We keep getting asked for a refrigerated lab incubator by seed-testing, water and microbiology labs, and I'd like our own. It's a floor-standing cabinet that holds samples anywhere from 4 to 60 °C in rooms at 15 to 30 °C, with no more than 3 °C between the warmest and coldest spot. Plan on 400 a year. It's a middle-priced product: solid, not fancy. Users want at least 250 litres of clear space and three shelves that take 12 kg each. The shelves should move without tools in steps of 75 mm or less. People must be able to look at the samples without opening the door. One hand should open it with 60 N or less, to at least 105 degrees, and it needs its own stop. They also want to feed in their own sensor leads, with plugs up to 40 mm across.

The labs are dry and indoors, and the cabinet gets wiped with a damp cloth. There's an ordinary 230 V, 50 Hz socket, so stay under 1 kW, and there's no drain or water supply. It has to roll through a doorway 900 mm wide and 2,000 mm high. In place, it may take up 900 mm from the wall to the front of the handle. Keep it to 135 kg empty, because two people have to get it over thresholds. The mains switch must be in reach once its back is to the wall.

If the heating control fails, the samples mustn't cook. We sell under IEC 61010-1, which includes a 250 N push at the top without the cabinet going over. The walls are sound and we're allowed to drill them.

# The design

**What the temperatures ask for**

The chamber's walls have about 2.7 m² behind 68 to 80 mm of polyurethane foam. With the 48 mm door and a coated double-glazed window, the leak is about 1.5 W/K. That is 68 W at 60 °C in a 15 °C room, and 39 W at 4 °C in a 30 °C room, plus 25 W from a fan.

The load sets the ratings. Three shelves of 12 kg, taken as water, give up 36 × 4,186 × 21 = 3.2 MJ from 25 to 4 °C. With 300 W of cooling that takes about four hours; with 100 W it takes a day. Thermoelectric modules at a coefficient of about 0.4 would draw 750 W for 300 W of cooling. A small R134a compressor draws 160 W, so I take the compressor. A 500 W finned heater covers the hot end. The whole cabinet is rated at 720 W.

**Where the machinery goes**

The compressor could sit above the chamber or below it. Above, its 7.5 kg would be some 1.5 m higher and raise the centre of gravity by about 85 mm, on a cabinet that is already narrow from front to back. Defrost water would also need a way back up. I put a 205 mm machine bay below, where a trough under the cold coil drains by gravity into a steel pan. The hot discharge line loops through the pan and dries it, so no drain is needed. The electronics go above the chamber, away from water.

The chamber is 650 × 420 × 1,130 mm. With the foam, the cabinet is 810 wide, 640 deep behind the door, and 1,900 high.

**Even air over three shelves**

Still air would settle in layers. A fan therefore draws chamber air through a grille into a 140 mm duct behind a stainless panel. A baffle forces it down through the evaporator and then over the heater, and it leaves through slots near the floor. At an estimated 0.04 m³/s, the 68 W leak changes the air by about 1.6 °C on its way round.

The shelves are 1 mm perforated stainless, so air rises through them. Each has 13 mm lips and a rib under the middle. With 150 N spread over a 624 mm span and at least 1,400 mm⁴ of section, the sag is at most 5·150·624³/(384·193,000·1,400) = 1.8 mm. Rails hook into slotted uprights at a pitch of 55 mm, and spring catches release by finger.

**A door that seals, shows and stops**

Two leaves would need less room in front, but would add a seal of some 2.4 m down the middle and split the window. One door has 3.9 m of magnetic gasket on the steel front frame. At an assumed 20 N/m that is 77 N, acting 385 mm from the pins. The handle is 707 mm out, so the pull is about 42 N.

The 560 × 780 mm window spans every height at which a shelf can hang, and its frame ends 12 mm short of the handle. A 165 mm window would show only the middle of the shelves and hide what stands at the front on either side. The glass is coated and filled with argon, as plain panes would add about half to the leak. PVC strips separate the stainless liner from the steel frame by 19 mm, so the cold stops short of the gasket.

The hinge pins lie inside the door's outline. With a square rear edge, the corner would swing on about 37.5 mm and touch the lower hinge's bend. A 14 mm bevel brings the swing down to about 35 mm and leaves about 1.8 mm.

The stop is an M8 peg under the door, running in a notch in the lower hinge plate. It sits only 18 mm from the pin, so 100 N at the handle becomes 100 × 707/18 = 3.9 kN. A check arm would lower that, but adds a part with two pivots under the door. I carry the force in a 12 mm aluminium plate in the door and a 6 mm steel hinge; the peg's own strength is still open.

**Keeping it upright**

Free-standing, I estimate that it tips at 135 N or a little more at the top with the door shut, and at some 85 N with it open. Even for the shut door, ballast at the back to reach 250 N would be (250 − 135) × 1.9/(9.81 × 0.55) = 40 kg, which the mass limit forbids. Two steel brackets screwed to the wall are to do it instead. With the door open, each takes (250 − 85)/2 = 83 N, which bends the 2 mm steel at its upper screw to 230 MPa, against a yield of 235. It has to be 3 mm thick. They also hold the back 70 mm off the wall, which leaves the rear louvres room to blow. Four braked castors carry the cabinet.

**When the heating control fails**

A separate limiter in series with the heater opens at a temperature set on its own knob, from 20 to 65 °C, and is reset by hand. A bimetal cut-out over the heater opens at 85 °C if the fan stops. Inlet, switch, fuse and limiter sit on the right side, in reach with the cabinet in place.

The cooling can fail too. If the compressor didn't switch off, samples would freeze and bottles could burst. A frost thermostat in the compressor's lead therefore opens when the air above the cold coil falls to its setting, at first 1 °C. It sits behind the mains inlet and is set with a screwdriver; its bulb shares the limiter's clip.

**Processes for 400 a year**

This volume doesn't pay for press tools, except for the coils' 72,000 fins a year. The shell is 0.6 to 2 mm steel, laser cut, folded, spot welded on flanges and powder coated. That asks for open corners and one bend radius for most folds. Liner and duct are 304 stainless, with the many-holed pieces punched on a turret. Breakers, window frames, gasket and retainers are extruded, because each needs well over a kilometre a year; they are mitred to length. The handle is investment cast. Foam is poured in a supporting jig and bonds both skins.

The main bought parts are the compressor, fans, heater, safety thermostats, probe, lamp, display, glazing, castors, drier, accumulator and collecting pan.

**Order of assembly**

1. Weld and coat the shell. Snap in the liner with its breaker strips, fit the sleeves and pour the foam.
2. Fit castors, compressor, condenser and pan, then trough and evaporator. Braze, test, evacuate and charge, and only then wrap the lagging.
3. Fit limiter, frost thermostat, heater, baffle and duct panel with their leads, then uprights and shelves.
4. Foam and glaze the door, and hang it on the lower hinge. Shim it and fix the upper hinge.
5. Fit header, boards, wiring and wall brackets, close lid and cover, and calibrate.

**Check against the brief**

- 4 to 60 °C: to be tested. The sums leave ample power.
- Within 3 °C: not shown, and to be tested. The leak makes 1.6 °C by sum, but the running compressor's 300 W make about 6 °C. The heater must temper that air, or the compressor's speed be controlled.
- 250 L: met, 308 L, or about 290 L inside the uprights.
- 12 kg a shelf, steps of 75 mm or less, no tools: met by sum; 1.8 mm sag at 150 N and at most 150·624/8 × 12/1,400 = 100 MPa, about half of 304's yield strength; 55 mm steps.
- Samples visible: met. From straight in front, the 560 mm window hides only the outer 40 mm or so of a shelf at each side, and a step aside shows those too. In a humid room at 4 °C the outer pane may fog. In a 30 °C room it stays at about 30 − 26 × 1.2/8 = 26 °C, so that takes some 80% humidity, and a little less at its edges.
- Pull of 60 N: to be tested. The magnet's strength is assumed.
- 105 degrees with a stop: angle met, 120 degrees; strength not shown. The 3.9 kN act 5.4 mm below the peg's seat and, without preload, bend its M8 thread to 800 MPa, past class 8.8's 640. Its preload must be worked out, or the peg be thicker.
- 40 mm plugs: met, with a 46 mm bore. The stopper comes slit to the middle for a lead, so that nobody takes a knife to it.
- 230 V, under 1 kW: met, 720 W.
- No drain: to be tested. The pan needs none as long as the hot loop dries it fast enough.
- Doorway: met, 839 mm over knob and stopper, 1,944 mm over the brackets.
- 900 mm from the wall: met, 818 mm.
- 135 kg: not yet sure; about 130 kg by sum, to be weighed on the first cabinet, but sheet 5% too thick adds 4 kg. Panes of 3 mm would save 2.3 kg. Sides, back panel and chamber liner are 0.6 mm steel. At 0.8 mm they would add (3.8 + 2.7) m² × 0.2 mm × 7.85 = 10.2 kg and miss the limit by 5 kg. In the bay no foam stiffens the sides, but their folded corners carry the load: counting only 32 mm of sheet, each bears 32 × 0.6 × 140 = 2.7 kN, and all that stands above weighs 1.4 kN with full shelves.
- Switch in reach: met, on the right side 1.7 m up.
- Heating fault: not shown, and to be tested. Below 20 °C the limiter can't follow, so cold samples could warm to 20 °C; the buyer has yet to say if they may. Both bulbs sit before coil and heater, so at full power the samples' air can be 12 °C above the limiter's setting or 6 °C below the frost thermostat's. They must move to the outlets. The frost thermostat's setting has to be tried at 4 °C, where it mustn't cut the compressor in normal running.
- IEC 61010-1: to be tested. The 250 N push holds only with both brackets thickened and screwed to the wall.
- Damp cloth: to be tested. The cabinet is IP20, and the header's seam isn't sealed against running water.
- Cost: not costed.

One more weak spot remains. The capillary must take up the compressor's rocking, which is to be measured on the first cabinet.

design.py (build123d, millimetres) builds the pieces and their assembly, and ends with product, the parts list, where each made piece names the folder of its shop programs. Its other words: bodies: what moves as one, the first standing still; joins: how the copies of a body hold; joints: a tree, each at 0 in the pose drawn; after: joints that move first; holds_by: the pair that keeps a setting, or hand, or load; stops: copies that meet at the end of a range; followers: pushed along until they touch; rolls: how it runs on the floor; cables: drawn only; order: each copy with the way it comes from, and how far; show: about six seconds of the product at work; set: formed after fitting; comes_out: pulls right out; along: threaded on before the wire is fixed; in_place: wound, tied or threaded where it sits; carries: the load of its use; yearly: how many are made in a year; spec: the ratings, loads, sizes and flows of such a product; turn: leaves its place by turning. Part 1 of 3:

FILE: design.py
"""Refrigerated laboratory incubator, 300 L. The cabinet's front face is y = 0."""
from math import cos, degrees, radians, sin, sqrt

from build123d import *


# Sheet and screw holes
SHELL_T, SKIN_T, BASE_T, LINER_T, SHELF_T, PLATE_T = 0.8, 1, 2, 0.8, 1, 4
THIN_T = 0.6  # sides, back panel and chamber liner, which the foam stiffens
BEND_R, EDGE_R = 1, 5  # inside radii; EDGE_R rounds the upright edges of door and header
LAP, LIP = 30, 20  # welding flanges
CLEAR_M3, CLEAR, CLEAR_M6, CLEAR_M8, CLINCH_M4, CLINCH_HOLE, NUT_ROOM, STANDOFF_HOLE = 3.4, 4.8, 6.6, 9, 5.4, 8.7, 12, 4.2
WELD_NUT_D, WELD_NUT_L, WELD_NUT_THREAD, WELD_FLANGE = 8, 10, 8, 18

# Cabinet
WIDTH, HEIGHT = 810, 1900
DEPTH, BASE_Z, BAY_Z, ROOF_Z = 640, 105, 310, 1592  # the machine bay lies under BAY_Z
IN_W, IN_D = WIDTH - 2 * THIN_T, DEPTH - SKIN_T - THIN_T
MID_Y, REAR_Y, TRAY_Z, LID_Z = SKIN_T + IN_D / 2, DEPTH - THIN_T, BASE_Z + BASE_T, HEIGHT - SHELL_T
BETWEEN = WIDTH - 2 * LAP - 2  # a flange between those of the sides
LOUVRE, LOUVRE_PITCH, LOUVRE_COUNT, LOUVRE_X = (100, 14, 7), (108, 20), (5, 8), 98  # air out, right of the fan plate
INTAKE, INTAKE_PITCH, INTAKE_COUNT, INTAKE_X = (85, 10), (97, 24), (2, 17), -286  # air in, left of it
CASTOR_X, WHEEL_D, WHEEL_W = 345, 75, 38
CASTOR_Y, CASTOR_TRAIL, STEM_D, STEM_L = (38, 571), 20, 12, 30  # M12 stems
CASTOR_PLATE, CASTOR_PLATE_Y, FRONT_LIP, REAR_LIP = (110, 92, 6), 18, 50, 35
WALL_GAP, WALL_FLANGE, WALL_EAR, WALL_HOLE = 70, 50, 44, 30  # the ear and its hole stand so high over the lid

# Chamber: 650 x 420 x 1130 clear, 308 L
ROOM_W, ROOM_H, FLOOR_Z = 650, 1130, 380
LINER_Y, DUCT_Y, WALL_Y, BREAKER_GAP = 10, 420, 560, 20  # liner's edge, duct panel, back wall
ROOM_Z, CEILING_Z = FLOOR_Z + ROOM_H / 2, FLOOR_Z + ROOM_H
OUTLET = 10
DUCT_W, DUCT_H, DUCT_LIP, BRACKET_W = 620, ROOM_H - OUTLET, 15, 50  # the duct passes between the side uprights
OUTLET_SLOT, OUTLET_X, OUTLET_Z, OUTLET_PITCH, OUTLET_COUNT = (80, 8, 3), 200, 415, 16, 6
GRILLE_X, GRILLE_Z, GRILLE_HOLE, GRILLE_PITCH, GRILLE_RINGS = -150, 1172, 6, 8, 9
SHELF_Z, SHELF_PITCH, SHELF_LIP = 587, 220, 13
SHELF_W, SHELF_D, SHELF_BACK = 625, 384, 405
RIB_W, RIB_H, RIB_T, UPRIGHT_SPACER = 16, 11.5, 1.5, (8, 1.5, 9)
PERF, PERF_PITCH, PERF_COUNT = (18, 11), (26, 36), (23, 10)
UPRIGHT_W, UPRIGHT_H, UPRIGHT_L, UPRIGHT_X = 30, 10, 775, 83
SLOT, SLOT_PITCH, SLOT_COUNT = (10, 25), 55, 11
UPRIGHT_Y, LEDGE, GUIDE, NECK = (60, 380), 15, 9, 7  # side uprights and rails
HOOK_Z = SHELF_LIP - NECK + 0.5  # from a ledge up to the lower edge of its slot
LEDGE_Z = [SHELF_Z - SHELF_LIP + k * SHELF_PITCH for k in range(3)]
UPRIGHT_Z = LEDGE_Z[0] + HOOK_Z + SLOT[1] / 2 + (SLOT_COUNT - 3) * SLOT_PITCH / 2  # the middle of its slots
RAIL_L, CATCH, CATCH_W, CLIP_T = UPRIGHT_Y[1] - UPRIGHT_Y[0] + SLOT[0] - 1, 3.5, 6, 8
HOOK, HOOK_PLAY, HEEL, GUIDE_BACK, RELEASE = (8, 6), 0.1, (14, 26), 36, (10, 10)
SLEEVE, LINE_SLEEVE, CONDUIT, PORT = (20, 2, 110), (50, 2, 110), (16, 1.5, 1320), (50, 2, 80)  # diameter, wall, length
SLEEVE_RIM, CONDUIT_Y, STOPPER_OUT = 25, 600, 12  # the rims stand clear of a spill
PLUG_T, SLIT, FILL_D, WIRE_HOLE, PORT_Y, PORT_Z = 8, 0.15, 30, 10, 220, 1250
LINE_PLUG, SLEEVE_PLUG = (LINE_SLEEVE[0], 16, PLUG_T), (SLEEVE[0] - 3, 5.5, PLUG_T)

# Door
DOOR_Z, DOOR_H, FRONT_Y = 100, 1487, -60
DOOR_Y, DOOR_TOP = -10, DOOR_Z + DOOR_H  # its inner face
DOOR_PAN_D, DOOR_BEVEL = DOOR_Y - SHELL_T - FRONT_Y, 14  # its rear edges are bevelled to swing clear of the lower hinge's bend
WINDOW_W, WINDOW_H, WINDOW_Z, BEZEL_W = 560, 780, 850, 12  # as wide as the handle allows
BEZEL_DEEP, BEZEL_GAP, GLASS_LAP = 13, 8, 6.5
GASKET_W, GASKET_H, GROOVE, MAGNET = 728, 1208, 9.2, (9, 3)
RETAINER_T, CHANNEL, JAW = 1, (4.4, 7), (10, 3.2)  # the retainer: its channel and the jaw that grips the door liner (reach, depth)
HANDLE_X, HANDLE_Z, HANDLE_L, HANDLE_W, HANDLE_END_W = -322, 865, 304, 36, 32
HANDLE_H, HANDLE_T, HANDLE_FOOT, HANDLE_HOLES, HANDLE_TAP, COAT = 48, 12, 30, 266, 12, 0.1
SPACER = (12, 2, DOOR_Y - LINER_T - FRONT_Y - SHELL_T)
PIN_X, PIN_Y, HINGE_X = 385, -45, 300
PIN_HOLE, PIN_L, PIN_PLAY, HINGE_T, HINGE_SETTING, COUNTERSINK = 12, 26, 0.03, 6, 7.5, 13.5
BUSH_D, BUSH_L, BUSH_BORE, BUSH_FIT, FLANGE_D, FLANGE_T = 16, 27, 12.2, 0.09, 22, 2
BACKING, BACKING_XY, ANCHOR, ANCHOR_X = 76, (335, 45), (104, 44, 6), 350
DOOR_PLATE, DOOR_PLATE_XY, DOOR_PLATE_HOLES = (198, 38, 12), (-87, 7), (-95, -175)  # from the pin
SWING, PEG_R, PEG_ANGLE, PEG_THREAD, PEG_L, PEG_D, PEG_PLAY = 120, 18, 180, 8, 16, 13, 0.5  # door stop
DOOR_SWITCH_Z, DOOR_SWITCH_D, DOOR_SWITCH_L, PLUNGER_D, PLUNGER_L, PLUNGER_TRAVEL = 270, 16, 28, 8, 22, 6

# Header
HEADER_H, FASCIA_W, FASCIA_H, FASCIA_Z, FASCIA_T = 302, 702, 98, 1778, 0.5
SCREEN_W, SCREEN_H, SCREEN_Z = 124, 44, 1788
LAMPS = [(-54, 1744), (-23, 1744), (17, 1744)]
KEY, KEY_PITCH, KEYS_AT = (21, 21), (27, 26), (149, 1775)
ARROW, ARROW_R, ENTER, ARROWS_AT = 14, 15.5, 8, (218, 1773)
KEY_PLAY, KEY_PROUD, MAT, MAT_X, MAT_T, SWITCH_H, KEY_GAP = 0.3, 1.5, (144, 64), 176, 1.5, 5, 0.35
STANDOFF, BOARD_T = 12, 1.6
VENT, VENT_PITCH = (80, 4), (90, 10)  # air for the boards and the buzzer's sound
CONTROL, CONTROL_X, POWER, POWER_XY = (336, 98), 86, (170, 96), (120, 330)
INLET_Y, INLET_Z, EARTH_XY, VENT_Y, VENT_Z = 420, 1710, (70, 500), -30, 1810
LIMITER, LIMITER_Y, FROST_Y, LIMITER_SPAN, STUD_L = (40, 46, 40), 300, 540, 54, 20
BOARD_Y = FRONT_Y + STANDOFF

# Cooling and heating
FIN, FIN_T, FIN_PITCH, FIN_COUNT = (50, 176), 0.2, 3.4, 90
TUBE_D, TUBE_WALL, HAIRPIN_WALL, TUBE_PITCH, TUBE_OFF, TUBE_TAIL = 9.52, 0.7, 0.9, 44, 39, 15  # 3/8 inch refrigeration tube
LINE_D, LINE_WALL, LINE_R, SOCKET = 8, 0.8, 16, 10
CAP_D, CAP_WALL, CAP_BORE, REDUCER, ACCUMULATOR, LAGGING_WALL = 2, 0.6, 2.1, (10, 3), (30, 100), 6
CAP_OFF = (LINE_D + CAP_D) / 2  # the capillary lies against the suction line
CAP_R = LINE_R - CAP_OFF
SEAM_Z = 360  # the capillary's seam and the lagging end here, out of the brazes' heat
CAP_COIL, CAP_COIL_AT, CAP_PITCH, CAP_SIDES, CAP_TAIL = 32, (261, 526, 278), 5, 17, 28  # its free coil and tail pass through the line sleeve
END_T, END_D, END_FOOT, COLLAR, EXPANDED, FLARE = 1.5, 66, 24, 9.8, 9.87, (0.7, 2)
COIL_X, EVAPORATOR_Z, CONDENSER_X, CONDENSER_Y, CONDENSER_Z = -105, 888, -180, 410, 213
COIL_L = (FIN_COUNT - 1) * FIN_PITCH + FIN_T
TAIL = COIL_L / 2 + END_T + TUBE_TAIL
ROW = [(k - 1.5) * TUBE_PITCH for k in range(4)]
PIPE_Y, SUCTION_X, DROP_X, DRAIN_X, WIRE_X, WIRE_Y = WALL_Y - TUBE_OFF, 255, 185, 25, 255, 457
COMPRESSOR_X, FEET, FOOT_H = 150, (165, 101.6), 22  # feet: the 6.5 x 4 inch standard
STUB_X, STUB_Y, STUB_Z = -95, 40, (105, 115)  # discharge stub; heights of suction and discharge
FAN_D, FAN_W, FAN_T, FAN_BORE, FAN_HOLES = 172, 150, 38, 146, 162  # the 172 x 150 standard frame
FAN_PLATE, FAN_PLATE_Y, FAN_PLATE_T, NOTCH, COIL_SEAL = (630, 201), 322, 1.5, 14, (300, 18, 10)
TROUGH, TROUGH_X, TROUGH_LIP, TROUGH_Z, DRAIN, SHROUD = (536, 80), -36, 15, 745, (8, 0.5, 550), 70
DRIER_D, DRIER_L, LIQUID_Y, LAGGING_X = 19, 75, 630, 205
DRIER_CLIP, DRIER_CLIP_T, DRIER_CLIP_HOLE, DRIER_CLIP_GAP = 15, 0.8, 20, 1.5  # a P-clip: width, thickness, from its axis to its hole, between its ends
HEATER_X, HEATER_Z, HEATER_L, HEATER_PITCH, HEATER_OFF, HEATER_FIN_D = -25, 700, 490, 44, 110, 24
CUT_OUT_X, PROBE_Z, LAMP_Z, BULB_OFF, BULB_PITCH = 0, 1334, 1440, 14, 8
COLLECTOR, COLLECTOR_XY, LOOP_W, LOOP_Y, LOOP_Z = (176, 325, 40), (-40, 458), 90, (320, 600), 114  # a GN 1/3 pan, EN 631

# Spacing of the screws
EDGE_X, LID_INSET, COVER_Z, HEADER_INSET = WIDTH / 2 - LAP + 11, 55, (150, 280), 50
HINGE_PITCH, LOW_HINGE_Z, HINGE_TRIANGLE = 22, 135, ((-20, -20), (20, -20), (0, 20))
DUCT_SPAN, DUCT_Z, UPRIGHT_SPAN, BAFFLE_SPAN, TROUGH_SPAN, FAN_PLATE_SPAN = 580, (430, 1470), (SLOT_COUNT + 1) * SLOT_PITCH, 520, 300, 500
HEATER_SPAN, CUT_OUT_SPAN, PROBE_SPAN, LAMP_SPAN, INLET_SPAN = HEATER_L - 28, 28, 30, 420, 40
POST_X, POST_SPAN, POST_INSET, WALL_BRACKET_SPAN = (-75, 110, 235), 84, 5, 22

# Sections of the extruded strips: outward from the frame's inner edge, and into the wall
SEALANT, GROOVE_BACK = 0.6, 3  # beds of elastic sealant let breakers and bezels grow with heat
BREAKER = [(-2, -2), (25, -2), (25, 0), (0, 0), (0, 8.4), (16.6, 8.4), (19.1, 1.1), (20.6, 1.1), (17.8, LINER_Y),
           (GROOVE_BACK, LINER_Y), (GROOVE_BACK, 20), (THIN_T + SEALANT, 20), (THIN_T + SEALANT, LINER_Y),
           (-SEALANT, LINER_Y), (-SEALANT, 20), (-2, 20)]
BEZEL = [[(0, -2.5), (BEZEL_W - 1, -2.5), (BEZEL_W, -1.5), (BEZEL_W, 0), (BEZEL_W - 1, 0), (BEZEL_W - 1, -SEALANT), (BEZEL_GAP - SEALANT, -SEALANT),
          (BEZEL_GAP - SEALANT, BEZEL_DEEP - SEALANT), (1, BEZEL_DEEP - SEALANT), (1, BEZEL_DEEP), (0, BEZEL_DEEP)],
         [(1.8, -0.5), (5.6, -0.5), (5.6, BEZEL_DEEP - 2.4), (1.8, BEZEL_DEEP - 2.4)]]  # a lip on the skin and one on the glass set the sealant's beds
GASKET = [[*half, *[(-u, v) for u, v in reversed(half)]] for half in (  # dart, foot and body; bellows; magnet's room; 0.5 walls
    [(0.6, -5), (2.8, -1.1), (1.5, -1.1), (1.5, 0), (9, 0), (9, 0.8), (4.8, 0.8), (9, 2.7), (9, 3.2), (5.1, 5.1), (5.1, 9.3)],
    [(3.5, 0.8), (8.3, 2.95), (3.9, 5.1)], [(4.6, 5.6), (4.6, 8.8)])]
RETAINER = [(2, 0), (12, 0), (12, -RETAINER_T), (CHANNEL[0], -RETAINER_T), (CHANNEL[0], -CHANNEL[1]), (-CHANNEL[0], -CHANNEL[1]),
            (-CHANNEL[0], -JAW[1]), (-JAW[0], -JAW[1]), (-JAW[0], -2), (-CHANNEL[0], -2), (-CHANNEL[0], -RETAINER_T), (-12, -RETAINER_T),
            (-12, 0), (-2, 0), (-2, -RETAINER_T), (-3.2, -RETAINER_T), (-3.2, -5.8), (3.2, -5.8), (3.2, -RETAINER_T), (2, -RETAINER_T)]

# Places: of the pieces, and of the screws (on the seat of the head) that go through them
UP, DOWN, FRONT, BACK, LEFT, RIGHT = (0, 0, 1), (0, 0, -1), (0, -1, 0), (0, 1, 0), (-1, 0, 0), (1, 0, 0)
BOTH = (-1, 1)


def at(x, y, z, way=UP):
    """A place whose z points that way; its x is the product's x, or else its y."""
    return Plane((x, y, z), x_dir=BACK if way[0] else RIGHT, z_dir=way).location


def shifted(places, z):
    return [p * Pos(0, 0, z) for p in places]


def behind(screws, grip):
    return [p * Rot(180, 0, 0) for p in shifted(screws, -grip)]


def pair(place, apart):
    return [place * Pos(s * apart / 2, 0) for s in BOTH]


def around(place, size, turns):
    """Two facing strips of a frame."""
    return [place * Rot(0, 0, a) * Pos(0, size / 2) for a in turns]


SIDES, ENDS = (90, 270), (0, 180)
BASE_AT, FLOOR_DECK_AT, ROOF_DECK_AT = at(0, MID_Y, BASE_Z), at(0, MID_Y, BAY_Z), at(0, MID_Y, ROOF_Z - SKIN_T)
LEFT_AT, RIGHT_AT = (at(s * WIDTH / 2, MID_Y, (BASE_Z + LID_Z) / 2, (-s, 0, 0)) for s in BOTH)
FRAME_AT, OPENING_AT = at(0, 0, (BASE_Z + ROOF_Z) / 2, BACK), at(0, 0, ROOM_Z, BACK)
BACK_AT, LID_AT = at(0, DEPTH, (BAY_Z + LID_Z) / 2, FRONT), at(0, (SKIN_T + DEPTH) / 2, LID_Z)
COVER_AT = at(0, REAR_Y, (BASE_Z + BAY_Z) / 2, BACK)
WRAP_AT = at(0, WALL_Y + THIN_T, ROOM_Z, FRONT)
LINER_FLOOR_AT, LINER_ROOF_AT = at(0, LINER_Y, FLOOR_Z - THIN_T), at(0, LINER_Y, CEILING_Z)
FOAM_AT = at(0, 0, ROOM_Z)
DUCT_AT = at(0, DUCT_Y, FLOOR_Z + OUTLET + DUCT_H / 2, BACK)
DOOR_AT, HEADER_AT = at(0, FRONT_Y, DOOR_Z + DOOR_H / 2, BACK), at(0, FRONT_Y, HEIGHT - HEADER_H / 2, BACK)
DOOR_BACK_AT, GASKET_AT = at(0, DOOR_Y, DOOR_Z + DOOR_H / 2, FRONT), at(0, DOOR_Y + RETAINER_T, ROOM_Z, BACK)
DOOR_LINER_AT = at(0, DOOR_Y, ROOM_Z, FRONT)
WINDOWS = [at(0, FRONT_Y, WINDOW_Z, BACK), at(0, DOOR_Y, WINDOW_Z, FRONT)]
HANDLE_AT = at(HANDLE_X, FRONT_Y - COAT, HANDLE_Z, FRONT) * Rot(0, 0, 90)
LOW_HINGE_AT, TOP_HINGE_AT = at(PIN_X, PIN_Y, DOOR_Z - FLANGE_T - HINGE_T), at(PIN_X, PIN_Y, ROOF_Z)
BACKING_AT = at(*BACKING_XY, ROOF_Z - SKIN_T - BASE_T)
ANCHOR_AT = at(ANCHOR_X, SKIN_T + BASE_T, TRAY_Z + BASE_T + ANCHOR[1] / 2, BACK)
WALL_BRACKETS = [at(s * EDGE_X, DEPTH, HEIGHT, BACK) * Rot(0, 0, 90) for s in BOTH]
PINS = [LOW_HINGE_AT, at(PIN_X, PIN_Y, ROOF_Z + PLATE_T, DOWN)]
BUSHES = [at(PIN_X, PIN_Y, DOOR_Z), at(PIN_X, PIN_Y, DOOR_TOP, DOWN)]
DOOR_PLATES = [at(PIN_X, PIN_Y, DOOR_Z + SHELL_T), at(PIN_X, PIN_Y, DOOR_TOP - SHELL_T - DOOR_PLATE[2])]
PEG_XY = (PEG_R * cos(radians(PEG_ANGLE)), PEG_R * sin(radians(PEG_ANGLE)))
PEG = at(PIN_X + PEG_XY[0], PIN_Y + PEG_XY[1], DOOR_Z + SHELL_T, DOWN)
DOOR_SWITCH_AT, PLUNGER_AT = (at(0, y, DOOR_SWITCH_Z, BACK) for y in (0, DOOR_Y))
HEADER_VENTS = [at(CONTROL_X + i * VENT_PITCH[0], VENT_Y + j * VENT_PITCH[1], HEIGHT - HEADER_H) for i in (-1, 0, 1) for j in (-1, 0, 1)]
BACK_VENTS = [at(i * VENT_PITCH[0], DEPTH, VENT_Z + j * VENT_PITCH[1], BACK) for i in range(-3, 4) for j in range(4)]
FASCIA_AT, KEYPAD_AT = at(0, FRONT_Y, FASCIA_Z, FRONT), at(MAT_X, BOARD_Y, KEYS_AT[1], FRONT)
CONTROL_AT, POWER_AT = at(CONTROL_X, BOARD_Y + BOARD_T, FASCIA_Z, FRONT), at(*POWER_XY, ROOF_Z - SKIN_T + STANDOFF)
SCREEN_AT = at(0, BOARD_Y, SCREEN_Z, FRONT)
LEDS = [at(x, BOARD_Y - 4, z, FRONT) for x, z in LAMPS]
KEYS = [(KEYS_AT[0] + i * KEY_PITCH[0], KEYS_AT[1] + j * KEY_PITCH[1] / 2) for i in (-1, 0, 1) for j in BOTH]
ARROWS = [(ARROWS_AT[0] + ARROW_R * i, ARROWS_AT[1] + ARROW_R * j) for i, j in ((1, 0), (0, 1), (-1, 0), (0, -1))]
CASTORS = [at(s * CASTOR_X, y, BASE_Z) for y in CASTOR_Y for s in BOTH]
COILS = [at(COIL_X, WALL_Y, EVAPORATOR_Z, FRONT), at(CONDENSER_X, CONDENSER_Y, CONDENSER_Z, LEFT)]
COIL_SEALS = [COILS[1] * at(0, s * (FIN[1] / 2 - COIL_SEAL[2]), COIL_SEAL[1] / 2, (0, s, 0)) for s in BOTH]
FAN_PLATE_AT, COMPRESSOR_AT = at(CONDENSER_X, FAN_PLATE_Y, TRAY_Z) * Rot(0, 0, 90), at(COMPRESSOR_X, PIPE_Y, TRAY_Z)
FANS = [at(GRILLE_X, DUCT_Y + LINER_T, GRILLE_Z, BACK) * Rot(0, 0, 90), at(CONDENSER_X + FAN_PLATE_T, CONDENSER_Y, CONDENSER_Z, RIGHT)]
OUTLETS = [at(s * OUTLET_X, DUCT_Y, OUTLET_Z + k * OUTLET_PITCH, BACK) for s in BOTH for k in range(OUTLET_COUNT)]
BAFFLE_AT, TROUGH_AT = at(0, WALL_Y, EVAPORATOR_Z + FIN[1] / 2), at(TROUGH_X, WALL_Y - TROUGH[1] / 2, TROUGH_Z)
TROUGH_ENDS = [TROUGH_AT * at(s * TROUGH[0] / 2, 0, TROUGH_LIP / 2, (s, 0, 0)) for s in BOTH]
GROMMET_AT = at(WIRE_X, WIRE_Y, EVAPORATOR_Z - FIN[1] / 2 + LINER_T)
DRAIN_AT, COLLECTOR_AT = at(DRAIN_X, PIPE_Y, TROUGH_Z + LINER_T, DOWN), at(*COLLECTOR_XY, TRAY_Z)
HEATER_AT, CUT_OUT_AT = at(HEATER_X, WALL_Y, HEATER_Z, FRONT), at(CUT_OUT_X, WALL_Y - HEATER_OFF, EVAPORATOR_Z - FIN[1] / 2, DOWN)
LIMITER_AT, BULB_AT = at(WIDTH / 2, LIMITER_Y, INLET_Z, RIGHT), at(0, WALL_Y, GRILLE_Z, FRONT)
FROST_AT, BULBS = at(WIDTH / 2, FROST_Y, INLET_Z, RIGHT), pair(BULB_AT, BULB_PITCH)  # bulbs of limiter and frost thermostat
PROBE_AT, LAMP_AT = at(GRILLE_X, DUCT_Y, PROBE_Z, FRONT), at(0, DUCT_Y, LAMP_Z, FRONT)
INLET_AT, FILL_AT = at(WIDTH / 2, INLET_Y, INLET_Z, RIGHT), at(0, DEPTH, ROOM_Z, BACK)
EARTH_AT = at(*EARTH_XY, ROOF_Z - SKIN_T)

EARTH_TABS = [at(190, WALL_Y, 630, FRONT), at(-40, DUCT_Y + LINER_T, 1300, BACK), at(*EARTH_XY, LID_Z, DOWN),  # liner, duct panel, lid,
              at(300, FRONT_Y + SKIN_T, 1660, BACK), at(200, REAR_Y, 297, FRONT)]  # header and machine cover
PORT_AT = at(-WIDTH / 2, PORT_Y, PORT_Z, RIGHT)
DRAIN_SLEEVE, LINE_SLEEVE_AT = (at(x, PIPE_Y, FLOOR_Z + SLEEVE_RIM - SLEEVE[2]) for x in (DRAIN_X, SUCTION_X - CAP_D / 2))
ROOF_SLEEVE, CONDUIT_AT = at(WIRE_X, WIRE_Y, CEILING_Z - 1), at(COMPRESSOR_X, CONDUIT_Y, BAY_Z - 10)
SIDE_UPRIGHTS = [at(s * (ROOM_W / 2 - UPRIGHT_H), y, UPRIGHT_Z, (s, 0, 0)) * Rot(0, 0, 90 - 90 * s) for s in BOTH for y in UPRIGHT_Y]
UPRIGHTS = [*SIDE_UPRIGHTS, at(UPRIGHT_X, DUCT_Y - UPRIGHT_H, UPRIGHT_Z, BACK) * Rot(0, 0, 180)]
RAILS = [at(0, sum(UPRIGHT_Y) / 2, z) * Rot(0, 0, a) * Pos(ROOM_W / 2 - UPRIGHT_H, 0) for z in LEDGE_Z for a in ENDS]

CLIPS = [at(UPRIGHT_X - CLIP_T / 2, DUCT_Y - UPRIGHT_H, z, RIGHT) for z in LEDGE_Z]
SHELVES = [at(0, SHELF_BACK - SHELF_D / 2, z + SHELF_LIP, DOWN) for z in LEDGE_Z]

LID_SCREWS = [at(s * EDGE_X, y, HEIGHT) for s in BOTH for y in (LID_INSET, MID_Y, DEPTH - LID_INSET)]
COVER_SCREWS = [at(s * EDGE_X, REAR_Y + SHELL_T, z, BACK) for s in BOTH for z in COVER_Z]
HEADER_SCREWS = [at(s * EDGE_X, SKIN_T + THIN_T, z, BACK) for s in BOTH for z in (HEIGHT - HEADER_H + HEADER_INSET, HEIGHT - HEADER_INSET)]
LOW_HINGE_SCREWS = [at(HINGE_X + 15 + k * HINGE_PITCH, -HINGE_T, LOW_HINGE_Z, FRONT) for k in range(3)]
TOP_HINGE_SCREWS = [BACKING_AT * Pos(x, y, BASE_T + SKIN_T + PLATE_T) for x, y in HINGE_TRIANGLE]
DOOR_PLATE_SCREWS = [p * Pos(x, 0) for p in (at(PIN_X, PIN_Y, DOOR_Z, DOWN), at(PIN_X, PIN_Y, DOOR_TOP)) for x in DOOR_PLATE_HOLES]
WALL_BRACKET_SCREWS = [p for b in WALL_BRACKETS for p in pair(b * Pos(WALL_FLANGE / 2 + 3, 0, BASE_T), WALL_BRACKET_SPAN)]
HANDLE_SCREWS = [at(HANDLE_X, DOOR_Y, HANDLE_Z + s * HANDLE_HOLES / 2, BACK) for s in BOTH]
FOOT_BOLTS = [COMPRESSOR_AT * Pos(i * FEET[0] / 2, j * FEET[1] / 2, FOOT_H) for i in BOTH for j in BOTH]
FAN_PLATE_SCREWS = pair(FAN_PLATE_AT * at(0, -18, -BASE_T, DOWN), FAN_PLATE_SPAN)
FAN_SCREWS, CONDENSER_FAN_SCREWS = pair(FANS[0] * Pos(0, 0, -LINER_T) * Rot(180, 0, 0), FAN_HOLES), pair(FANS[1] * Pos(0, 0, FAN_T), FAN_HOLES)
END_SCREWS = [Pos(END_FOOT - 9, s * (FIN[1] / 2 - 9), END_T) for s in BOTH]
END_PLATES = [coil * Rot(0, 0, a) * Pos(COIL_L / 2, 0) for coil in COILS for a in ENDS]
COIL_SCREWS = [end * screw for end in END_PLATES for screw in END_SCREWS]
BAFFLE_SCREWS = pair(BAFFLE_AT * at(0, -LINER_T, 12, FRONT), BAFFLE_SPAN)
TROUGH_SCREWS = pair(at(TROUGH_X, WALL_Y - LINER_T, TROUGH_Z + 30, FRONT), TROUGH_SPAN)
DUCT_SCREWS = [at(s * DUCT_SPAN / 2, DUCT_Y, z, FRONT) for s in BOTH for z in DUCT_Z]
HEATER_SCREWS, BULB_SCREWS = pair(HEATER_AT * Pos(0, 0, END_T), HEATER_SPAN), pair(BULB_AT * Pos(0, 0, 1), CUT_OUT_SPAN)
LIMITER_SCREWS, FROST_SCREWS = (pair(p * Pos(0, 0, 3), LIMITER_SPAN) for p in (LIMITER_AT, FROST_AT))
CUT_OUT_SCREWS, PROBE_SCREWS = pair(CUT_OUT_AT * Pos(0, 0, 1), CUT_OUT_SPAN), pair(PROBE_AT * Pos(0, 0, 2), PROBE_SPAN)
LAMP_SCREWS, INLET_SCREWS = pair(LAMP_AT * Pos(0, 0, 2), LAMP_SPAN), pair(INLET_AT * Pos(0, 0, 3), INLET_SPAN)
UPRIGHT_SCREWS = [u * Pos(0, s * UPRIGHT_SPAN / 2) * Rot(180, 0, 0) for u in UPRIGHTS for s in BOTH]
CONTROL_POSTS = [at(x, FRONT_Y, FASCIA_Z + s * POST_SPAN / 2, BACK) for x in POST_X for s in BOTH]
POWER_POSTS = [POWER_AT * Pos(i * (POWER[0] / 2 - POST_INSET), j * (POWER[1] / 2 - POST_INSET), -STANDOFF) for i in (-1, 0, 1) for j in BOTH]

# Nuts, on the far face of what the screws go through
NUTS = [*behind(FOOT_BOLTS, FOOT_H + BASE_T), *behind(FAN_PLATE_SCREWS, FAN_PLATE_T + BASE_T), *behind(TOP_HINGE_SCREWS, PLATE_T + SKIN_T + BASE_T)]
SHELL_NUTS = [*behind([*LID_SCREWS, *COVER_SCREWS], SHELL_T + THIN_T), *behind(HEADER_SCREWS, THIN_T + SKIN_T)]
LINER_NUTS = [*behind([*TROUGH_SCREWS, *BAFFLE_SCREWS], LINER_T + THIN_T), *behind([*HEATER_SCREWS, *COIL_SCREWS[:4]], END_T + THIN_T),
              *behind(BULB_SCREWS, 1 + THIN_T), *behind(UPRIGHT_SCREWS[:8], UPRIGHT_H + THIN_T)]
PANEL_NUTS = [*behind([*PROBE_SCREWS, *LAMP_SCREWS], 2 + LINER_T), *behind(UPRIGHT_SCREWS[8:], UPRIGHT_H + LINER_T), *behind(DUCT_SCREWS, 2 * LINER_T),
              *behind(CUT_OUT_SCREWS, 1 + LINER_T)]
LOCK_NUTS = [*behind(FAN_SCREWS, LINER_T + FAN_T), *behind(COIL_SCREWS[4:], END_T + FAN_PLATE_T), *behind(WALL_BRACKET_SCREWS, BASE_T + 2 * THIN_T)]

# Centre lines of the copper tubes, from corner to corner. The evaporator is fed at its lowest tube, so it keeps its liquid
MOUTH_X, FEED_Z, VAPOUR_Z = COIL_X + TAIL, EVAPORATOR_Z + ROW[0], EVAPORATOR_Z + ROW[3]
CAP_TURNS = [(Pos(CAP_COIL_AT) * Rot(0, 0, 90 * k) * Pos(-CAP_COIL / 2, -CAP_COIL / 2, -k * CAP_PITCH / 4)).position for k in range(CAP_SIDES + 1)]
CAP_X, DRIER_X, TAIL_Y = SUCTION_X - CAP_OFF, CAP_TURNS[-1].X, CAP_TURNS[-1].Y
DRIER_Y, DRIER_Z = TAIL_Y + CAP_TAIL - SOCKET + DRIER_L, CONDENSER_Z + ROW[0]
REDUCER_AT, ACCUMULATOR_AT, DRIER_AT = at(MOUTH_X, PIPE_Y, FEED_Z, RIGHT), at(MOUTH_X, PIPE_Y, VAPOUR_Z, RIGHT), at(DRIER_X, DRIER_Y, DRIER_Z, FRONT)
DRIER_POST = (*SPACER[:2], DRIER_Z - DRIER_D / 2 - DRIER_CLIP_T - TRAY_Z)
DRIER_POST_AT = at(DRIER_X - DRIER_CLIP_HOLE, DRIER_Y - DRIER_L / 2, TRAY_Z)
DRIER_BOLT, DRIER_NUT = DRIER_POST_AT * Pos(0, 0, DRIER_POST[2] + 2 * DRIER_CLIP_T + DRIER_CLIP_GAP), DRIER_POST_AT * at(0, 0, -BASE_T, DOWN)
LINES_AT = at(SUCTION_X, PIPE_Y, FEED_Z)
DISCHARGE_AT, LIQUID_AT = (at(CONDENSER_X - TUBE_OFF, CONDENSER_Y + TAIL - SOCKET, CONDENSER_Z + z) for z in (ROW[3], ROW[0]))


def seen_from(place, *points):
    return [Vector(p) - place.position for p in points]


def walk(place, *stations):
    """Corners from a place on: each station gives the new x, y or z."""
    points = [dict(zip("xyz", place.position))]
    for station in stations:
        points.append({**points[-1], **station})
    return seen_from(place, *[tuple(p.values()) for p in points])


HAIRPIN = [(0, ROW[1], 0), (-2 * TAIL - ROW[2] + 7, ROW[1], 0), (-2 * TAIL - ROW[2] + 7, ROW[2], 0), (0, ROW[2], 0)]
RETURN_BEND = [(-SOCKET, ROW[1], 0), (8 + ROW[2], ROW[1], 0), (8 + ROW[2], ROW[2], 0), (-SOCKET, ROW[2], 0)]
SUCTION = seen_from(LINES_AT, *[(x, PIPE_Y, z) for x, z in (
    (MOUTH_X + ACCUMULATOR[1] - SOCKET, VAPOUR_Z), (DROP_X, VAPOUR_Z), (DROP_X, FEED_Z + CAP_OFF), (SUCTION_X, FEED_Z + CAP_OFF),
    (SUCTION_X, TRAY_Z + STUB_Z[0] - SOCKET))])
CAPILLARY = seen_from(LINES_AT, (MOUTH_X - SOCKET, PIPE_Y, FEED_Z), (CAP_X, PIPE_Y, FEED_Z), (CAP_X, PIPE_Y, SEAM_Z), *CAP_TURNS,
                      (DRIER_X, TAIL_Y, DRIER_Z), (DRIER_X, TAIL_Y + CAP_TAIL, DRIER_Z))
LAGGING = [(LAGGING_X - SUCTION_X, 0, LINE_D / 2), (-CAP_D / 2, 0, LINE_D / 2), (-CAP_D / 2, 0, SEAM_Z - FEED_Z)]
DISCHARGE = walk(DISCHARGE_AT, {"y": LOOP_Y[1]}, {"x": COLLECTOR_XY[0] - LOOP_W / 2}, {"z": LOOP_Z}, {"y": LOOP_Y[0]}, {"x": COLLECTOR_XY[0] + LOOP_W / 2},
                 {"y": LOOP_Y[1]}, {"z": TRAY_Z + STUB_Z[1]}, {"x": COMPRESSOR_X + STUB_X}, {"y": PIPE_Y + STUB_Y - SOCKET})
LIQUID = walk(LIQUID_AT, {"y": LIQUID_Y}, {"x": DRIER_X}, {"y": DRIER_Y - SOCKET})

# Terminals on the boards (first pole, in the board's own x and y)
MAINS_PITCH, SIGNAL_PITCH = 7.5, 2.5
POWER_TERMINALS = {"mains": (-62, 41), "heater": (-30, 41), "compressor": (20, 41), "fan": (50, 41), "link": (10, -41), "lamp": (62, -41)}
CONTROL_TERMINALS = {"link": (1, -42), "probe": (10, 42), "door": (-150, -42)}
ON_FLOOR = (Align.CENTER, Align.CENTER, Align.MIN)


# ---------------------------------------------------------------- common features
def on(place, spots):
    """Spots of the product, as the piece at that place sees them."""
    return Locations(*[place.inverse() * s for s in spots])


def holes(place, spots, d, reach=14):
    with on(place, spots):
        Hole(d / 2, reach)


def windows(place, spots, w, h, r=2, reach=14):
    cutter = plate(w, h, 2 * reach, r)
    with on(place, shifted(spots, -reach)):
        add(cutter, mode=Mode.SUBTRACT)


def plate(w, h, t, r=2):
    with BuildPart() as part:
        with BuildSketch():
            RectangleRounded(w, h, r)
        extrude(amount=t)
    return part.part


def strip(middle, t, length, r=BEND_R):
    """Sheet that is folded along a middle line in x and z."""
    with BuildPart() as part:
        with BuildSketch(Plane.XZ):
            with BuildLine():
                FilletPolyline(*middle, radius=r + t / 2)
            trace(line_width=t)
        extrude(amount=length / 2, both=True)
    return part.part


def tray(w, d, t, flanges, r=BEND_R):
    """A sheet with flanges {direction in degrees: (height, length)}; no length: the whole edge."""
    flat = {a: (d if a % 180 else w) / 2 - (r + t) * (a in flanges) for a in (0, 90, 180, 270)}
    with BuildPart() as part:
        with Locations((-flat[180], -flat[270])):
            Box(flat[0] + flat[180], flat[90] + flat[270], t, align=Align.MIN)
        for a, (height, length) in flanges.items():
            left, right, wall = flat[(a + 90) % 360], flat[(a + 270) % 360], flat[a] + r + t / 2
            with Locations(Rot(0, 0, a) * Pos(0, 0 if length else (left - right) / 2)):
                add(strip([(flat[a] - 1, t / 2), (wall, t / 2), (wall, height)], t, length or left + right, r))
    return part.part


def pan_plan(depth, t, bevel, grow):
    """Door or header from above: the middle line of its sheet, grown to the outside or the inside."""
    with BuildSketch() as plan:
        with Locations((0, depth / 2)):
            Rectangle(WIDTH - t, depth - t)
        if bevel:
            chamfer(plan.vertices().group_by(Axis.Y)[-1], bevel)
        fillet(plan.vertices(), EDGE_R + t / 2)
        offset(amount=grow)
    return plan.sketch


def pan(height, depth, t, bevel=0):
    """Front of door and header: round upright edges with returns, and end flanges that close the corners."""
    x, y, back = (WIDTH - t) / 2, (height - t) / 2, depth - t / 2
    corner = [(x, back - bevel), (x - bevel, back)] if bevel else [(x, back)]
    half = [(x, t / 2), *corner, (WIDTH / 2 - LAP, back)]
    with BuildPart() as part:
        add(strip([*[(-u, v) for u, v in reversed(half)], *half], t, height - 2 * (BEND_R + t), EDGE_R))
        add(strip([(-y, depth / 2), (-y, t / 2), (y, t / 2), (y, depth / 2)], t, WIDTH - 2 * (EDGE_R + t)), rotation=(0, 0, 90))
        with BuildSketch(Plane.XZ.offset(y), Plane.XZ.offset(-y)):
            add(pan_plan(depth, t, bevel, t / 2))
            Rectangle(WIDTH, 2 * (BEND_R + t), mode=Mode.SUBTRACT)
        extrude(amount=t / 2, both=True)
    return part.part


def mitred(length, outline, *voids):
    with BuildPart() as part:
        with BuildSketch(Plane.YZ):
            Polygon(*outline, align=None)
            for void in voids:
                Polygon(*void, align=None, mode=Mode.SUBTRACT)
        extrude(amount=length / 2 + 40, both=True)
        for s in BOTH:
            split(bisect_by=Plane((s * length / 2, 0, 0), z_dir=(-s, 1, 0)))
    return part.part


def tube(d, wall, length):
    with BuildPart() as part:
        Cylinder(d / 2, length, align=ON_FLOOR)
        Hole(d / 2 - wall)
    return part.part


def pipe(corners, d, wall, r):
    with BuildPart() as part:
        with BuildLine() as path:
            FilletPolyline(*corners, radius=r)
        with BuildSketch(Plane(corners[0], z_dir=Vector(corners[1]) - Vector(corners[0]))):
            Circle(d / 2)
            if wall:
                Circle(d / 2 - wall, mode=Mode.SUBTRACT)
        sweep(path=path.line)
    return part.part


def turned(*profile):
    """Revolves (radius, z) points about z."""
    with BuildPart() as part:
        with BuildSketch(Plane.XZ):
            Polygon(*profile, align=None)
        revolve(axis=Axis.Z)
    return part.part


def key_shapes(place, play):
    """The outlines of the eleven keys, on the header's face."""
    spot = lambda x, z: tuple((place.inverse() * Pos(x, FRONT_Y, z)).position)[:2]
    with BuildSketch() as keys:
        with Locations(*[spot(*k) for k in KEYS]):
            RectangleRounded(KEY[0] + 2 * play, KEY[1] + 2 * play, 4 + play)
        with Locations(*[spot(*k) for k in ARROWS]):
            RectangleRounded(ARROW + 2 * play, ARROW + 2 * play, 5 + play, rotation=45)
        with Locations(spot(*ARROWS_AT)):
            RectangleRounded(ENTER + 2 * play, ENTER + 2 * play, 2 + play)
    return keys.sketch


# ---------------------------------------------------------------- shell
def make_base():
    with BuildPart() as part:
        with Locations((0, -0.5)):  # the rear lip is the beam between the rear castors
            add(tray(IN_W, IN_D - 1, BASE_T, {0: (LAP, 0), 180: (LAP, 0), 270: (FRONT_LIP, BETWEEN), 90: (-REAR_LIP, 0)}, BASE_T))
        with BuildSketch():
            with Locations((INTAKE_X, 0)), GridLocations(*INTAKE_PITCH, *INTAKE_COUNT):
                SlotOverall(*INTAKE)
        extrude(amount=BASE_T, mode=Mode.SUBTRACT)
        holes(BASE_AT, CASTORS, STEM_D + 1)
        holes(BASE_AT, [*NUTS[:4], DRIER_NUT], CLINCH_HOLE)
        holes(BASE_AT, [*FAN_PLATE_SCREWS, *LOW_HINGE_SCREWS], CLEAR_M6)
    return part.part


def make_castor_plate():  # reaches the base's side flange and, at the back, its lip
    with BuildPart() as part:
        with Locations((0, CASTOR_PLATE_Y)):
            add(plate(*CASTOR_PLATE, 6))
        Hole((STEM_D + 1) / 2)
    return part.part

def make_hinge_anchor():  # leads the door's weight and the stop's torque into the base's corner
    with BuildPart() as part:
        add(plate(*ANCHOR))
        holes(ANCHOR_AT, LOW_HINGE_SCREWS, 6, 20)  # M6
    return part.part


def make_wall_bracket():  # keeps the louvres and the plug off the wall, and takes a wall screw over the lid against tipping
    t = BASE_T
    with BuildPart() as part:
        add(strip([(WALL_FLANGE, t / 2), (0, t / 2), (0, WALL_GAP - t / 2), (-WALL_EAR, WALL_GAP - t / 2)], t, LAP, t))
        holes(WALL_BRACKETS[0], WALL_BRACKET_SCREWS[:2], CLEAR)
        with Locations((-WALL_HOLE, 0, WALL_GAP)):
            Hole(CLEAR_M8 / 2, t)
    return part.part


def side(place, top):
    with BuildPart() as part:
        add(tray(IN_D, LID_Z - BASE_Z, THIN_T, {0: (LAP, 0), 180: (LAP, 0), top: (LAP, IN_D - 2 * LAP - 2)}))
        with on(place, [at(place.position.X, y, ROOF_Z) for y in (SKIN_T, REAR_Y)]):  # the flanges part at the header
            Box(2 * LAP + 2, 2 * (BEND_R + SHELL_T) + 2, HEIGHT - HEADER_H - ROOF_Z, align=ON_FLOOR, mode=Mode.SUBTRACT)
        holes(place, [*LID_SCREWS, *COVER_SCREWS, *HEADER_SCREWS, *WALL_BRACKET_SCREWS], CLEAR)
    return part.part


def make_left_side():
    with BuildPart() as part:
        add(side(LEFT_AT, 90))
        holes(LEFT_AT, [PORT_AT], PORT[0] + 0.3)
    return part.part


def make_right_side():  # limiter, mains switch and fuse are reached here with the cabinet against the wall
    with BuildPart() as part:
        add(side(RIGHT_AT, 270))
        windows(RIGHT_AT, [LIMITER_AT, FROST_AT], LIMITER[0] + 0.5, LIMITER[1] + 0.5)
        windows(RIGHT_AT, [INLET_AT], 28, 48)  # IEC 60320 C14 inlet module
        holes(RIGHT_AT, [*LIMITER_SCREWS, *FROST_SCREWS, *INLET_SCREWS], CLEAR_M3)
    return part.part

def deck(t, lip):
    return tray(IN_W, IN_D, t, {0: (lip, IN_D - 6), 180: (lip, IN_D - 6), 90: (lip, BETWEEN), 270: (lip, BETWEEN)})


def lead_throughs(place, play, *tubes):
    for spot, (d, _, length) in tubes:
        holes(place, [spot], d + play, length)


FLOOR_TUBES, ROOF_TUBE, CONDUIT_TUBE = ((DRAIN_SLEEVE, SLEEVE), (LINE_SLEEVE_AT, LINE_SLEEVE)), (ROOF_SLEEVE, SLEEVE), (CONDUIT_AT, CONDUIT)


def make_floor_deck():
    with BuildPart() as part:
        add(deck(SHELL_T, LIP))
        lead_throughs(FLOOR_DECK_AT, 0.3, *FLOOR_TUBES, CONDUIT_TUBE)
    return part.part


def make_roof_deck():
    with BuildPart() as part:
        add(deck(SKIN_T, SKIN_T - LIP))
        lead_throughs(ROOF_DECK_AT, 0.3, ROOF_TUBE, CONDUIT_TUBE)
        holes(ROOF_DECK_AT, TOP_HINGE_SCREWS, CLEAR_M6)
        holes(ROOF_DECK_AT, POWER_POSTS, STANDOFF_HOLE)
        holes(ROOF_DECK_AT, [EARTH_AT], 4)
    return part.part


def make_hinge_backing():
    with BuildPart() as part:
        add(plate(BACKING, BACKING, BASE_T, 4))
        holes(BACKING_AT, TOP_HINGE_SCREWS, CLINCH_HOLE)
    return part.part


def make_front_frame():  # the steel face that the gasket's magnets hold to
    with BuildPart() as part:
        add(plate(WIDTH - 4, ROOF_Z - BASE_Z, SKIN_T))
        windows(FRAME_AT, [OPENING_AT], ROOM_W + 2 * BREAKER_GAP, ROOM_H + 2 * BREAKER_GAP, 0.5)
        holes(FRAME_AT, LOW_HINGE_SCREWS, CLEAR_M6)
        holes(FRAME_AT, [DOOR_SWITCH_AT], DOOR_SWITCH_D + 0.3)
    return part.part


def make_back_panel():
    with BuildPart() as part:
        add(tray(WIDTH - 4, LID_Z - BAY_Z, THIN_T, {90: (LIP, BETWEEN)}))
        holes(BACK_AT, WALL_BRACKET_SCREWS, CLEAR)
        holes(BACK_AT, [FILL_AT], FILL_D)
        windows(BACK_AT, BACK_VENTS, *VENT, 1.5)
    return part.part


def make_lid():
    with BuildPart() as part:
        add(tray(WIDTH, DEPTH - SKIN_T, SHELL_T, {270: (-LIP, BETWEEN)}))
        holes(LID_AT, LID_SCREWS, CLEAR)
    return part.part


def make_machine_cover():
    length, width, rise = LOUVRE
    with BuildPart() as hood:
        with BuildSketch(Plane.YZ):
            Polygon((-width / 2, 0), (width / 2, 0), (-width / 2, rise), align=None)
        extrude(amount=length / 2, both=True)
        for s in BOTH:
            split(bisect_by=Plane((s * length / 2, 0, 0), z_dir=(-s, 0, -1)))
    with BuildPart() as part:
        Box(WIDTH - 4, BAY_Z - BASE_Z - 1, SHELL_T, align=ON_FLOOR)
        holes(COVER_AT, COVER_SCREWS, CLEAR)
        for z, mode in ((SHELL_T, Mode.ADD), (0, Mode.SUBTRACT)):
            with Locations((LOUVRE_X, 0, z)), GridLocations(*LOUVRE_PITCH, *LOUVRE_COUNT):
                add(hood.part, rotation=(0, 0, 180), mode=mode)
    return part.part


# ---------------------------------------------------------------- liner and insulation
def make_liner_wrap():
    deep = WALL_Y + THIN_T - LINER_Y
    with BuildPart() as part:
        add(tray(ROOM_W + 2 * THIN_T, ROOM_H, THIN_T, {0: (deep, 0), 180: (deep, 0)}))
        holes(WRAP_AT, [*COIL_SCREWS[:4], *BAFFLE_SCREWS, *TROUGH_SCREWS, *HEATER_SCREWS, *BULB_SCREWS, *UPRIGHT_SCREWS[:8]], CLEAR)
        holes(WRAP_AT, [PORT_AT], PORT[0] + 0.3, PORT[2] + 1)
    return part.part


def liner_end(place, *tubes):
    with BuildPart() as part:
        Box(ROOM_W + 2 * THIN_T, WALL_Y + THIN_T - LINER_Y, THIN_T, align=(Align.CENTER, Align.MIN, Align.MIN))
        lead_throughs(place, 0.3, *tubes)
    return part.part


def make_liner_floor():
    return liner_end(LINER_FLOOR_AT, *FLOOR_TUBES)


def make_liner_roof():
    return liner_end(LINER_ROOF_AT, ROOF_TUBE)


def make_breaker_side():
    return mitred(ROOM_H, BREAKER)


def make_breaker_end():
    return mitred(ROOM_W, BREAKER)


def make_cabinet_foam():  # rigid polyurethane, poured between shell and liner; it also fills the corners at the flanges
    low, high = BAY_Z + SHELL_T, ROOF_Z - SKIN_T
    with BuildPart() as part:
        with Locations((0, MID_Y, (low + high) / 2 - ROOM_Z)):
            Box(IN_W - 2 * SKIN_T, IN_D - 2 * SKIN_T, high - low)
            chamfer(part.edges(), BEND_R)
            Box(IN_W, IN_D - 6, high - low - 2 * LIP)  # between the flanges it meets the skins
            Box(BETWEEN, IN_D, high - low - 2 * LIP)
        for gap, deep in ((THIN_T, WALL_Y + THIN_T), (GROOVE_BACK, 20), (BREAKER_GAP + 1, LINER_Y)):
            Box(ROOM_W + 2 * gap, 2 * deep, ROOM_H + 2 * gap, mode=Mode.SUBTRACT)
        lead_throughs(FOAM_AT, 0, *FLOOR_TUBES, ROOF_TUBE, CONDUIT_TUBE, (PORT_AT, PORT))
        holes(FOAM_AT, [FILL_AT], FILL_D + 2, 6)
        add(FOAM_AT.inverse() * BACKING_AT * make_hinge_backing(), mode=Mode.SUBTRACT)
        holes(FOAM_AT, NUTS[6:], NUT_ROOM, 8)
        holes(FOAM_AT, LINER_NUTS, WELD_NUT_D, WELD_NUT_L)
        holes(FOAM_AT, LINER_NUTS, WELD_FLANGE, 1)
    return part.part


def make_sleeve():
    return tube(*SLEEVE)


def make_line_sleeve():  # wide enough for the lagging and the capillary's coil
    return tube(*LINE_SLEEVE)


def make_conduit():  # takes the leads of compressor and door switch down through the foam, outside the chamber
    return tube(*CONDUIT)


def slit_plug(d, wall, t):
    """A foam ring that opens to go round what runs through a sleeve; the sleeve squeezes the slit shut."""
    with BuildPart() as part:
        add(tube(d, wall, t))
        Box(d, SLIT, t, align=(Align.MAX, Align.CENTER, Align.MIN), mode=Mode.SUBTRACT)
    return part.part


def make_line_plug():  # closed-cell foam, squeezed by a quarter between sleeve and lagging
    return slit_plug(*LINE_PLUG)


def make_sleeve_plug():  # closed-cell foam, squeezed by over a quarter between sleeve and tube or wires
    return slit_plug(*SLEEVE_PLUG)


def make_port_tube():
    return tube(*PORT)


# ---------------------------------------------------------------- chamber
def make_duct_bracket():
    deep, t = WALL_Y - DUCT_Y - LINER_T, LINER_T
    with BuildPart() as part:
        add(strip([(-10, t / 2), (12, t / 2), (12, deep - t / 2), (-10, deep - t / 2)], t, BRACKET_W))
        Hole(CLEAR / 2, 2)
    return part.part


def make_duct_panel():  # its sides close on the back wall and its top lip on the roof
    with BuildPart() as part:
        add(tray(DUCT_W, DUCT_H, LINER_T, {a: (DUCT_LIP if a % 180 else WALL_Y - DUCT_Y, 0) for a in (0, 90, 180, 270)}))
        windows(DUCT_AT, OUTLETS, *OUTLET_SLOT)
        with BuildSketch(DUCT_AT.inverse() * FANS[0]):
            Circle(GRILLE_HOLE / 2)
            for ring in range(1, GRILLE_RINGS + 1):
                with PolarLocations(ring * GRILLE_PITCH, 6 * ring):
                    Circle(GRILLE_HOLE / 2)
        extrude(amount=-LINER_T, mode=Mode.SUBTRACT)
        holes(DUCT_AT, [*DUCT_SCREWS, *FAN_SCREWS, *PROBE_SCREWS, *LAMP_SCREWS, *UPRIGHT_SCREWS[8:]], CLEAR)
        holes(DUCT_AT, [PROBE_AT, LAMP_AT], WIRE_HOLE)
    return part.part


def make_upright():  # its plain foot runs down to the duct panel's lower edge
    with BuildPart() as part:
        with Locations((0, FLOOR_Z + OUTLET + UPRIGHT_L / 2 - UPRIGHT_Z)):
            add(tray(UPRIGHT_W, UPRIGHT_L, SHELF_T, {0: (UPRIGHT_H, 0), 180: (UPRIGHT_H, 0)}))
        with GridLocations(0, SLOT_PITCH, 1, SLOT_COUNT):
            Box(*SLOT, 4, mode=Mode.SUBTRACT)
        holes(UPRIGHTS[0], UPRIGHT_SCREWS[:2], CLEAR)
    return part.part


def make_upright_spacer():  # keeps a screw from crushing the channel
    return tube(*UPRIGHT_SPACER)


def make_rail():  # a ledge and a guide against tipping; at each end a hook, a heel on the upright, and a catch in the next slot up
    t, web, end = SHELF_T, RAIL_L - 2 * (BEND_R + SHELF_T), (RAIL_L - SHELF_T) / 2
    root, tip, bend = HOOK_Z + NECK, HOOK_Z + SLOT_PITCH + SLOT[1] - 0.5, BEND_R + SHELF_T / 2
    with BuildPart() as part:
        with Locations((0, 0, BEND_R)):
            Box(t, web, root - BEND_R, align=(Align.MAX, Align.CENTER, Align.MIN))
            with GridLocations(0, web - HEEL[0], 1, 2):
                Box(t, HEEL[0], HEEL[1] + BEND_R, align=(Align.MAX, Align.CENTER, Align.MAX))
        add(strip([(-LEDGE, -t / 2), (-t / 2, -t / 2), (-t / 2, root)], t, web - 2 * (HEEL[0] + 2)))
        add(strip([(-t / 2, HOOK_Z), (-t / 2, root + bend), (-GUIDE, root + bend)], t, web - 2 * GUIDE_BACK))  # the shelf lands on the ledge first
        with Locations(Pos(0, 0, HOOK_Z + NECK / 2) * Rot(-90, 0, 0)):
            add(strip([(HOOK[0], -end), (-t / 2, -end), (-t / 2, end), (HOOK[0], end)], t, NECK))
        with BuildSketch(Plane.XZ.offset(end), Plane.XZ.offset(-end)), Locations((0, HOOK_Z)):  # the taper draws the rail onto the upright
            Polygon((t + HOOK_PLAY, 0), (t + HOOK_PLAY, -2), (t + 1, -HOOK[1]), (HOOK[0], -HOOK[1]), (HOOK[0], 0), align=None)
        extrude(amount=t / 2, both=True)
        with GridLocations(0, web - CATCH_W, 1, 2):
            add(strip([(-t / 2, root), (-t / 2, tip - t / 2), (CATCH, tip - t / 2)], t, CATCH_W))
        for s in BOTH:  # a finger draws the catch back by this tab
            inner = s * (web / 2 - CATCH_W - bend)
            with Locations(Pos(0, 0, tip - 14 - RELEASE[1] / 2) * Rot(-90, 0, 0)):
                add(strip([(-t / 2, s * web / 2), (-t / 2, inner), (-RELEASE[0], inner)], t, RELEASE[1]))
    return part.part


def make_shelf_clip():  # carries and stops the shelf's rear edge
    stop, top = DUCT_Y - UPRIGHT_H - SHELF_BACK, HOOK_Z + NECK + 1
    with BuildPart() as part:
        with BuildSketch():
            Polygon((0, -16), (0, HOOK_Z), (1.3, HOOK_Z), (1.3, 0), (7, 0), (7, top), (-stop, top), (-stop, 0), (-15, 0),
                    (-20, -2), (-20, -7), (-6, -16), align=None)
        extrude(amount=CLIP_T)
    return part.part


def make_shelf():
    with BuildPart() as part:
        add(tray(SHELF_W, SHELF_D, SHELF_T, {a: (SHELF_LIP, 0) for a in (0, 90, 180, 270)}))
        with BuildSketch():
            with GridLocations(*PERF_PITCH, *PERF_COUNT):
                SlotOverall(*PERF, rotation=90)
        extrude(amount=SHELF_T, mode=Mode.SUBTRACT)
    return part.part


def make_shelf_rib():  # an angle under the shelf's middle
    return tray(SHELF_W - 6, RIB_W, RIB_T, {90: (RIB_H, 0)}, RIB_T)
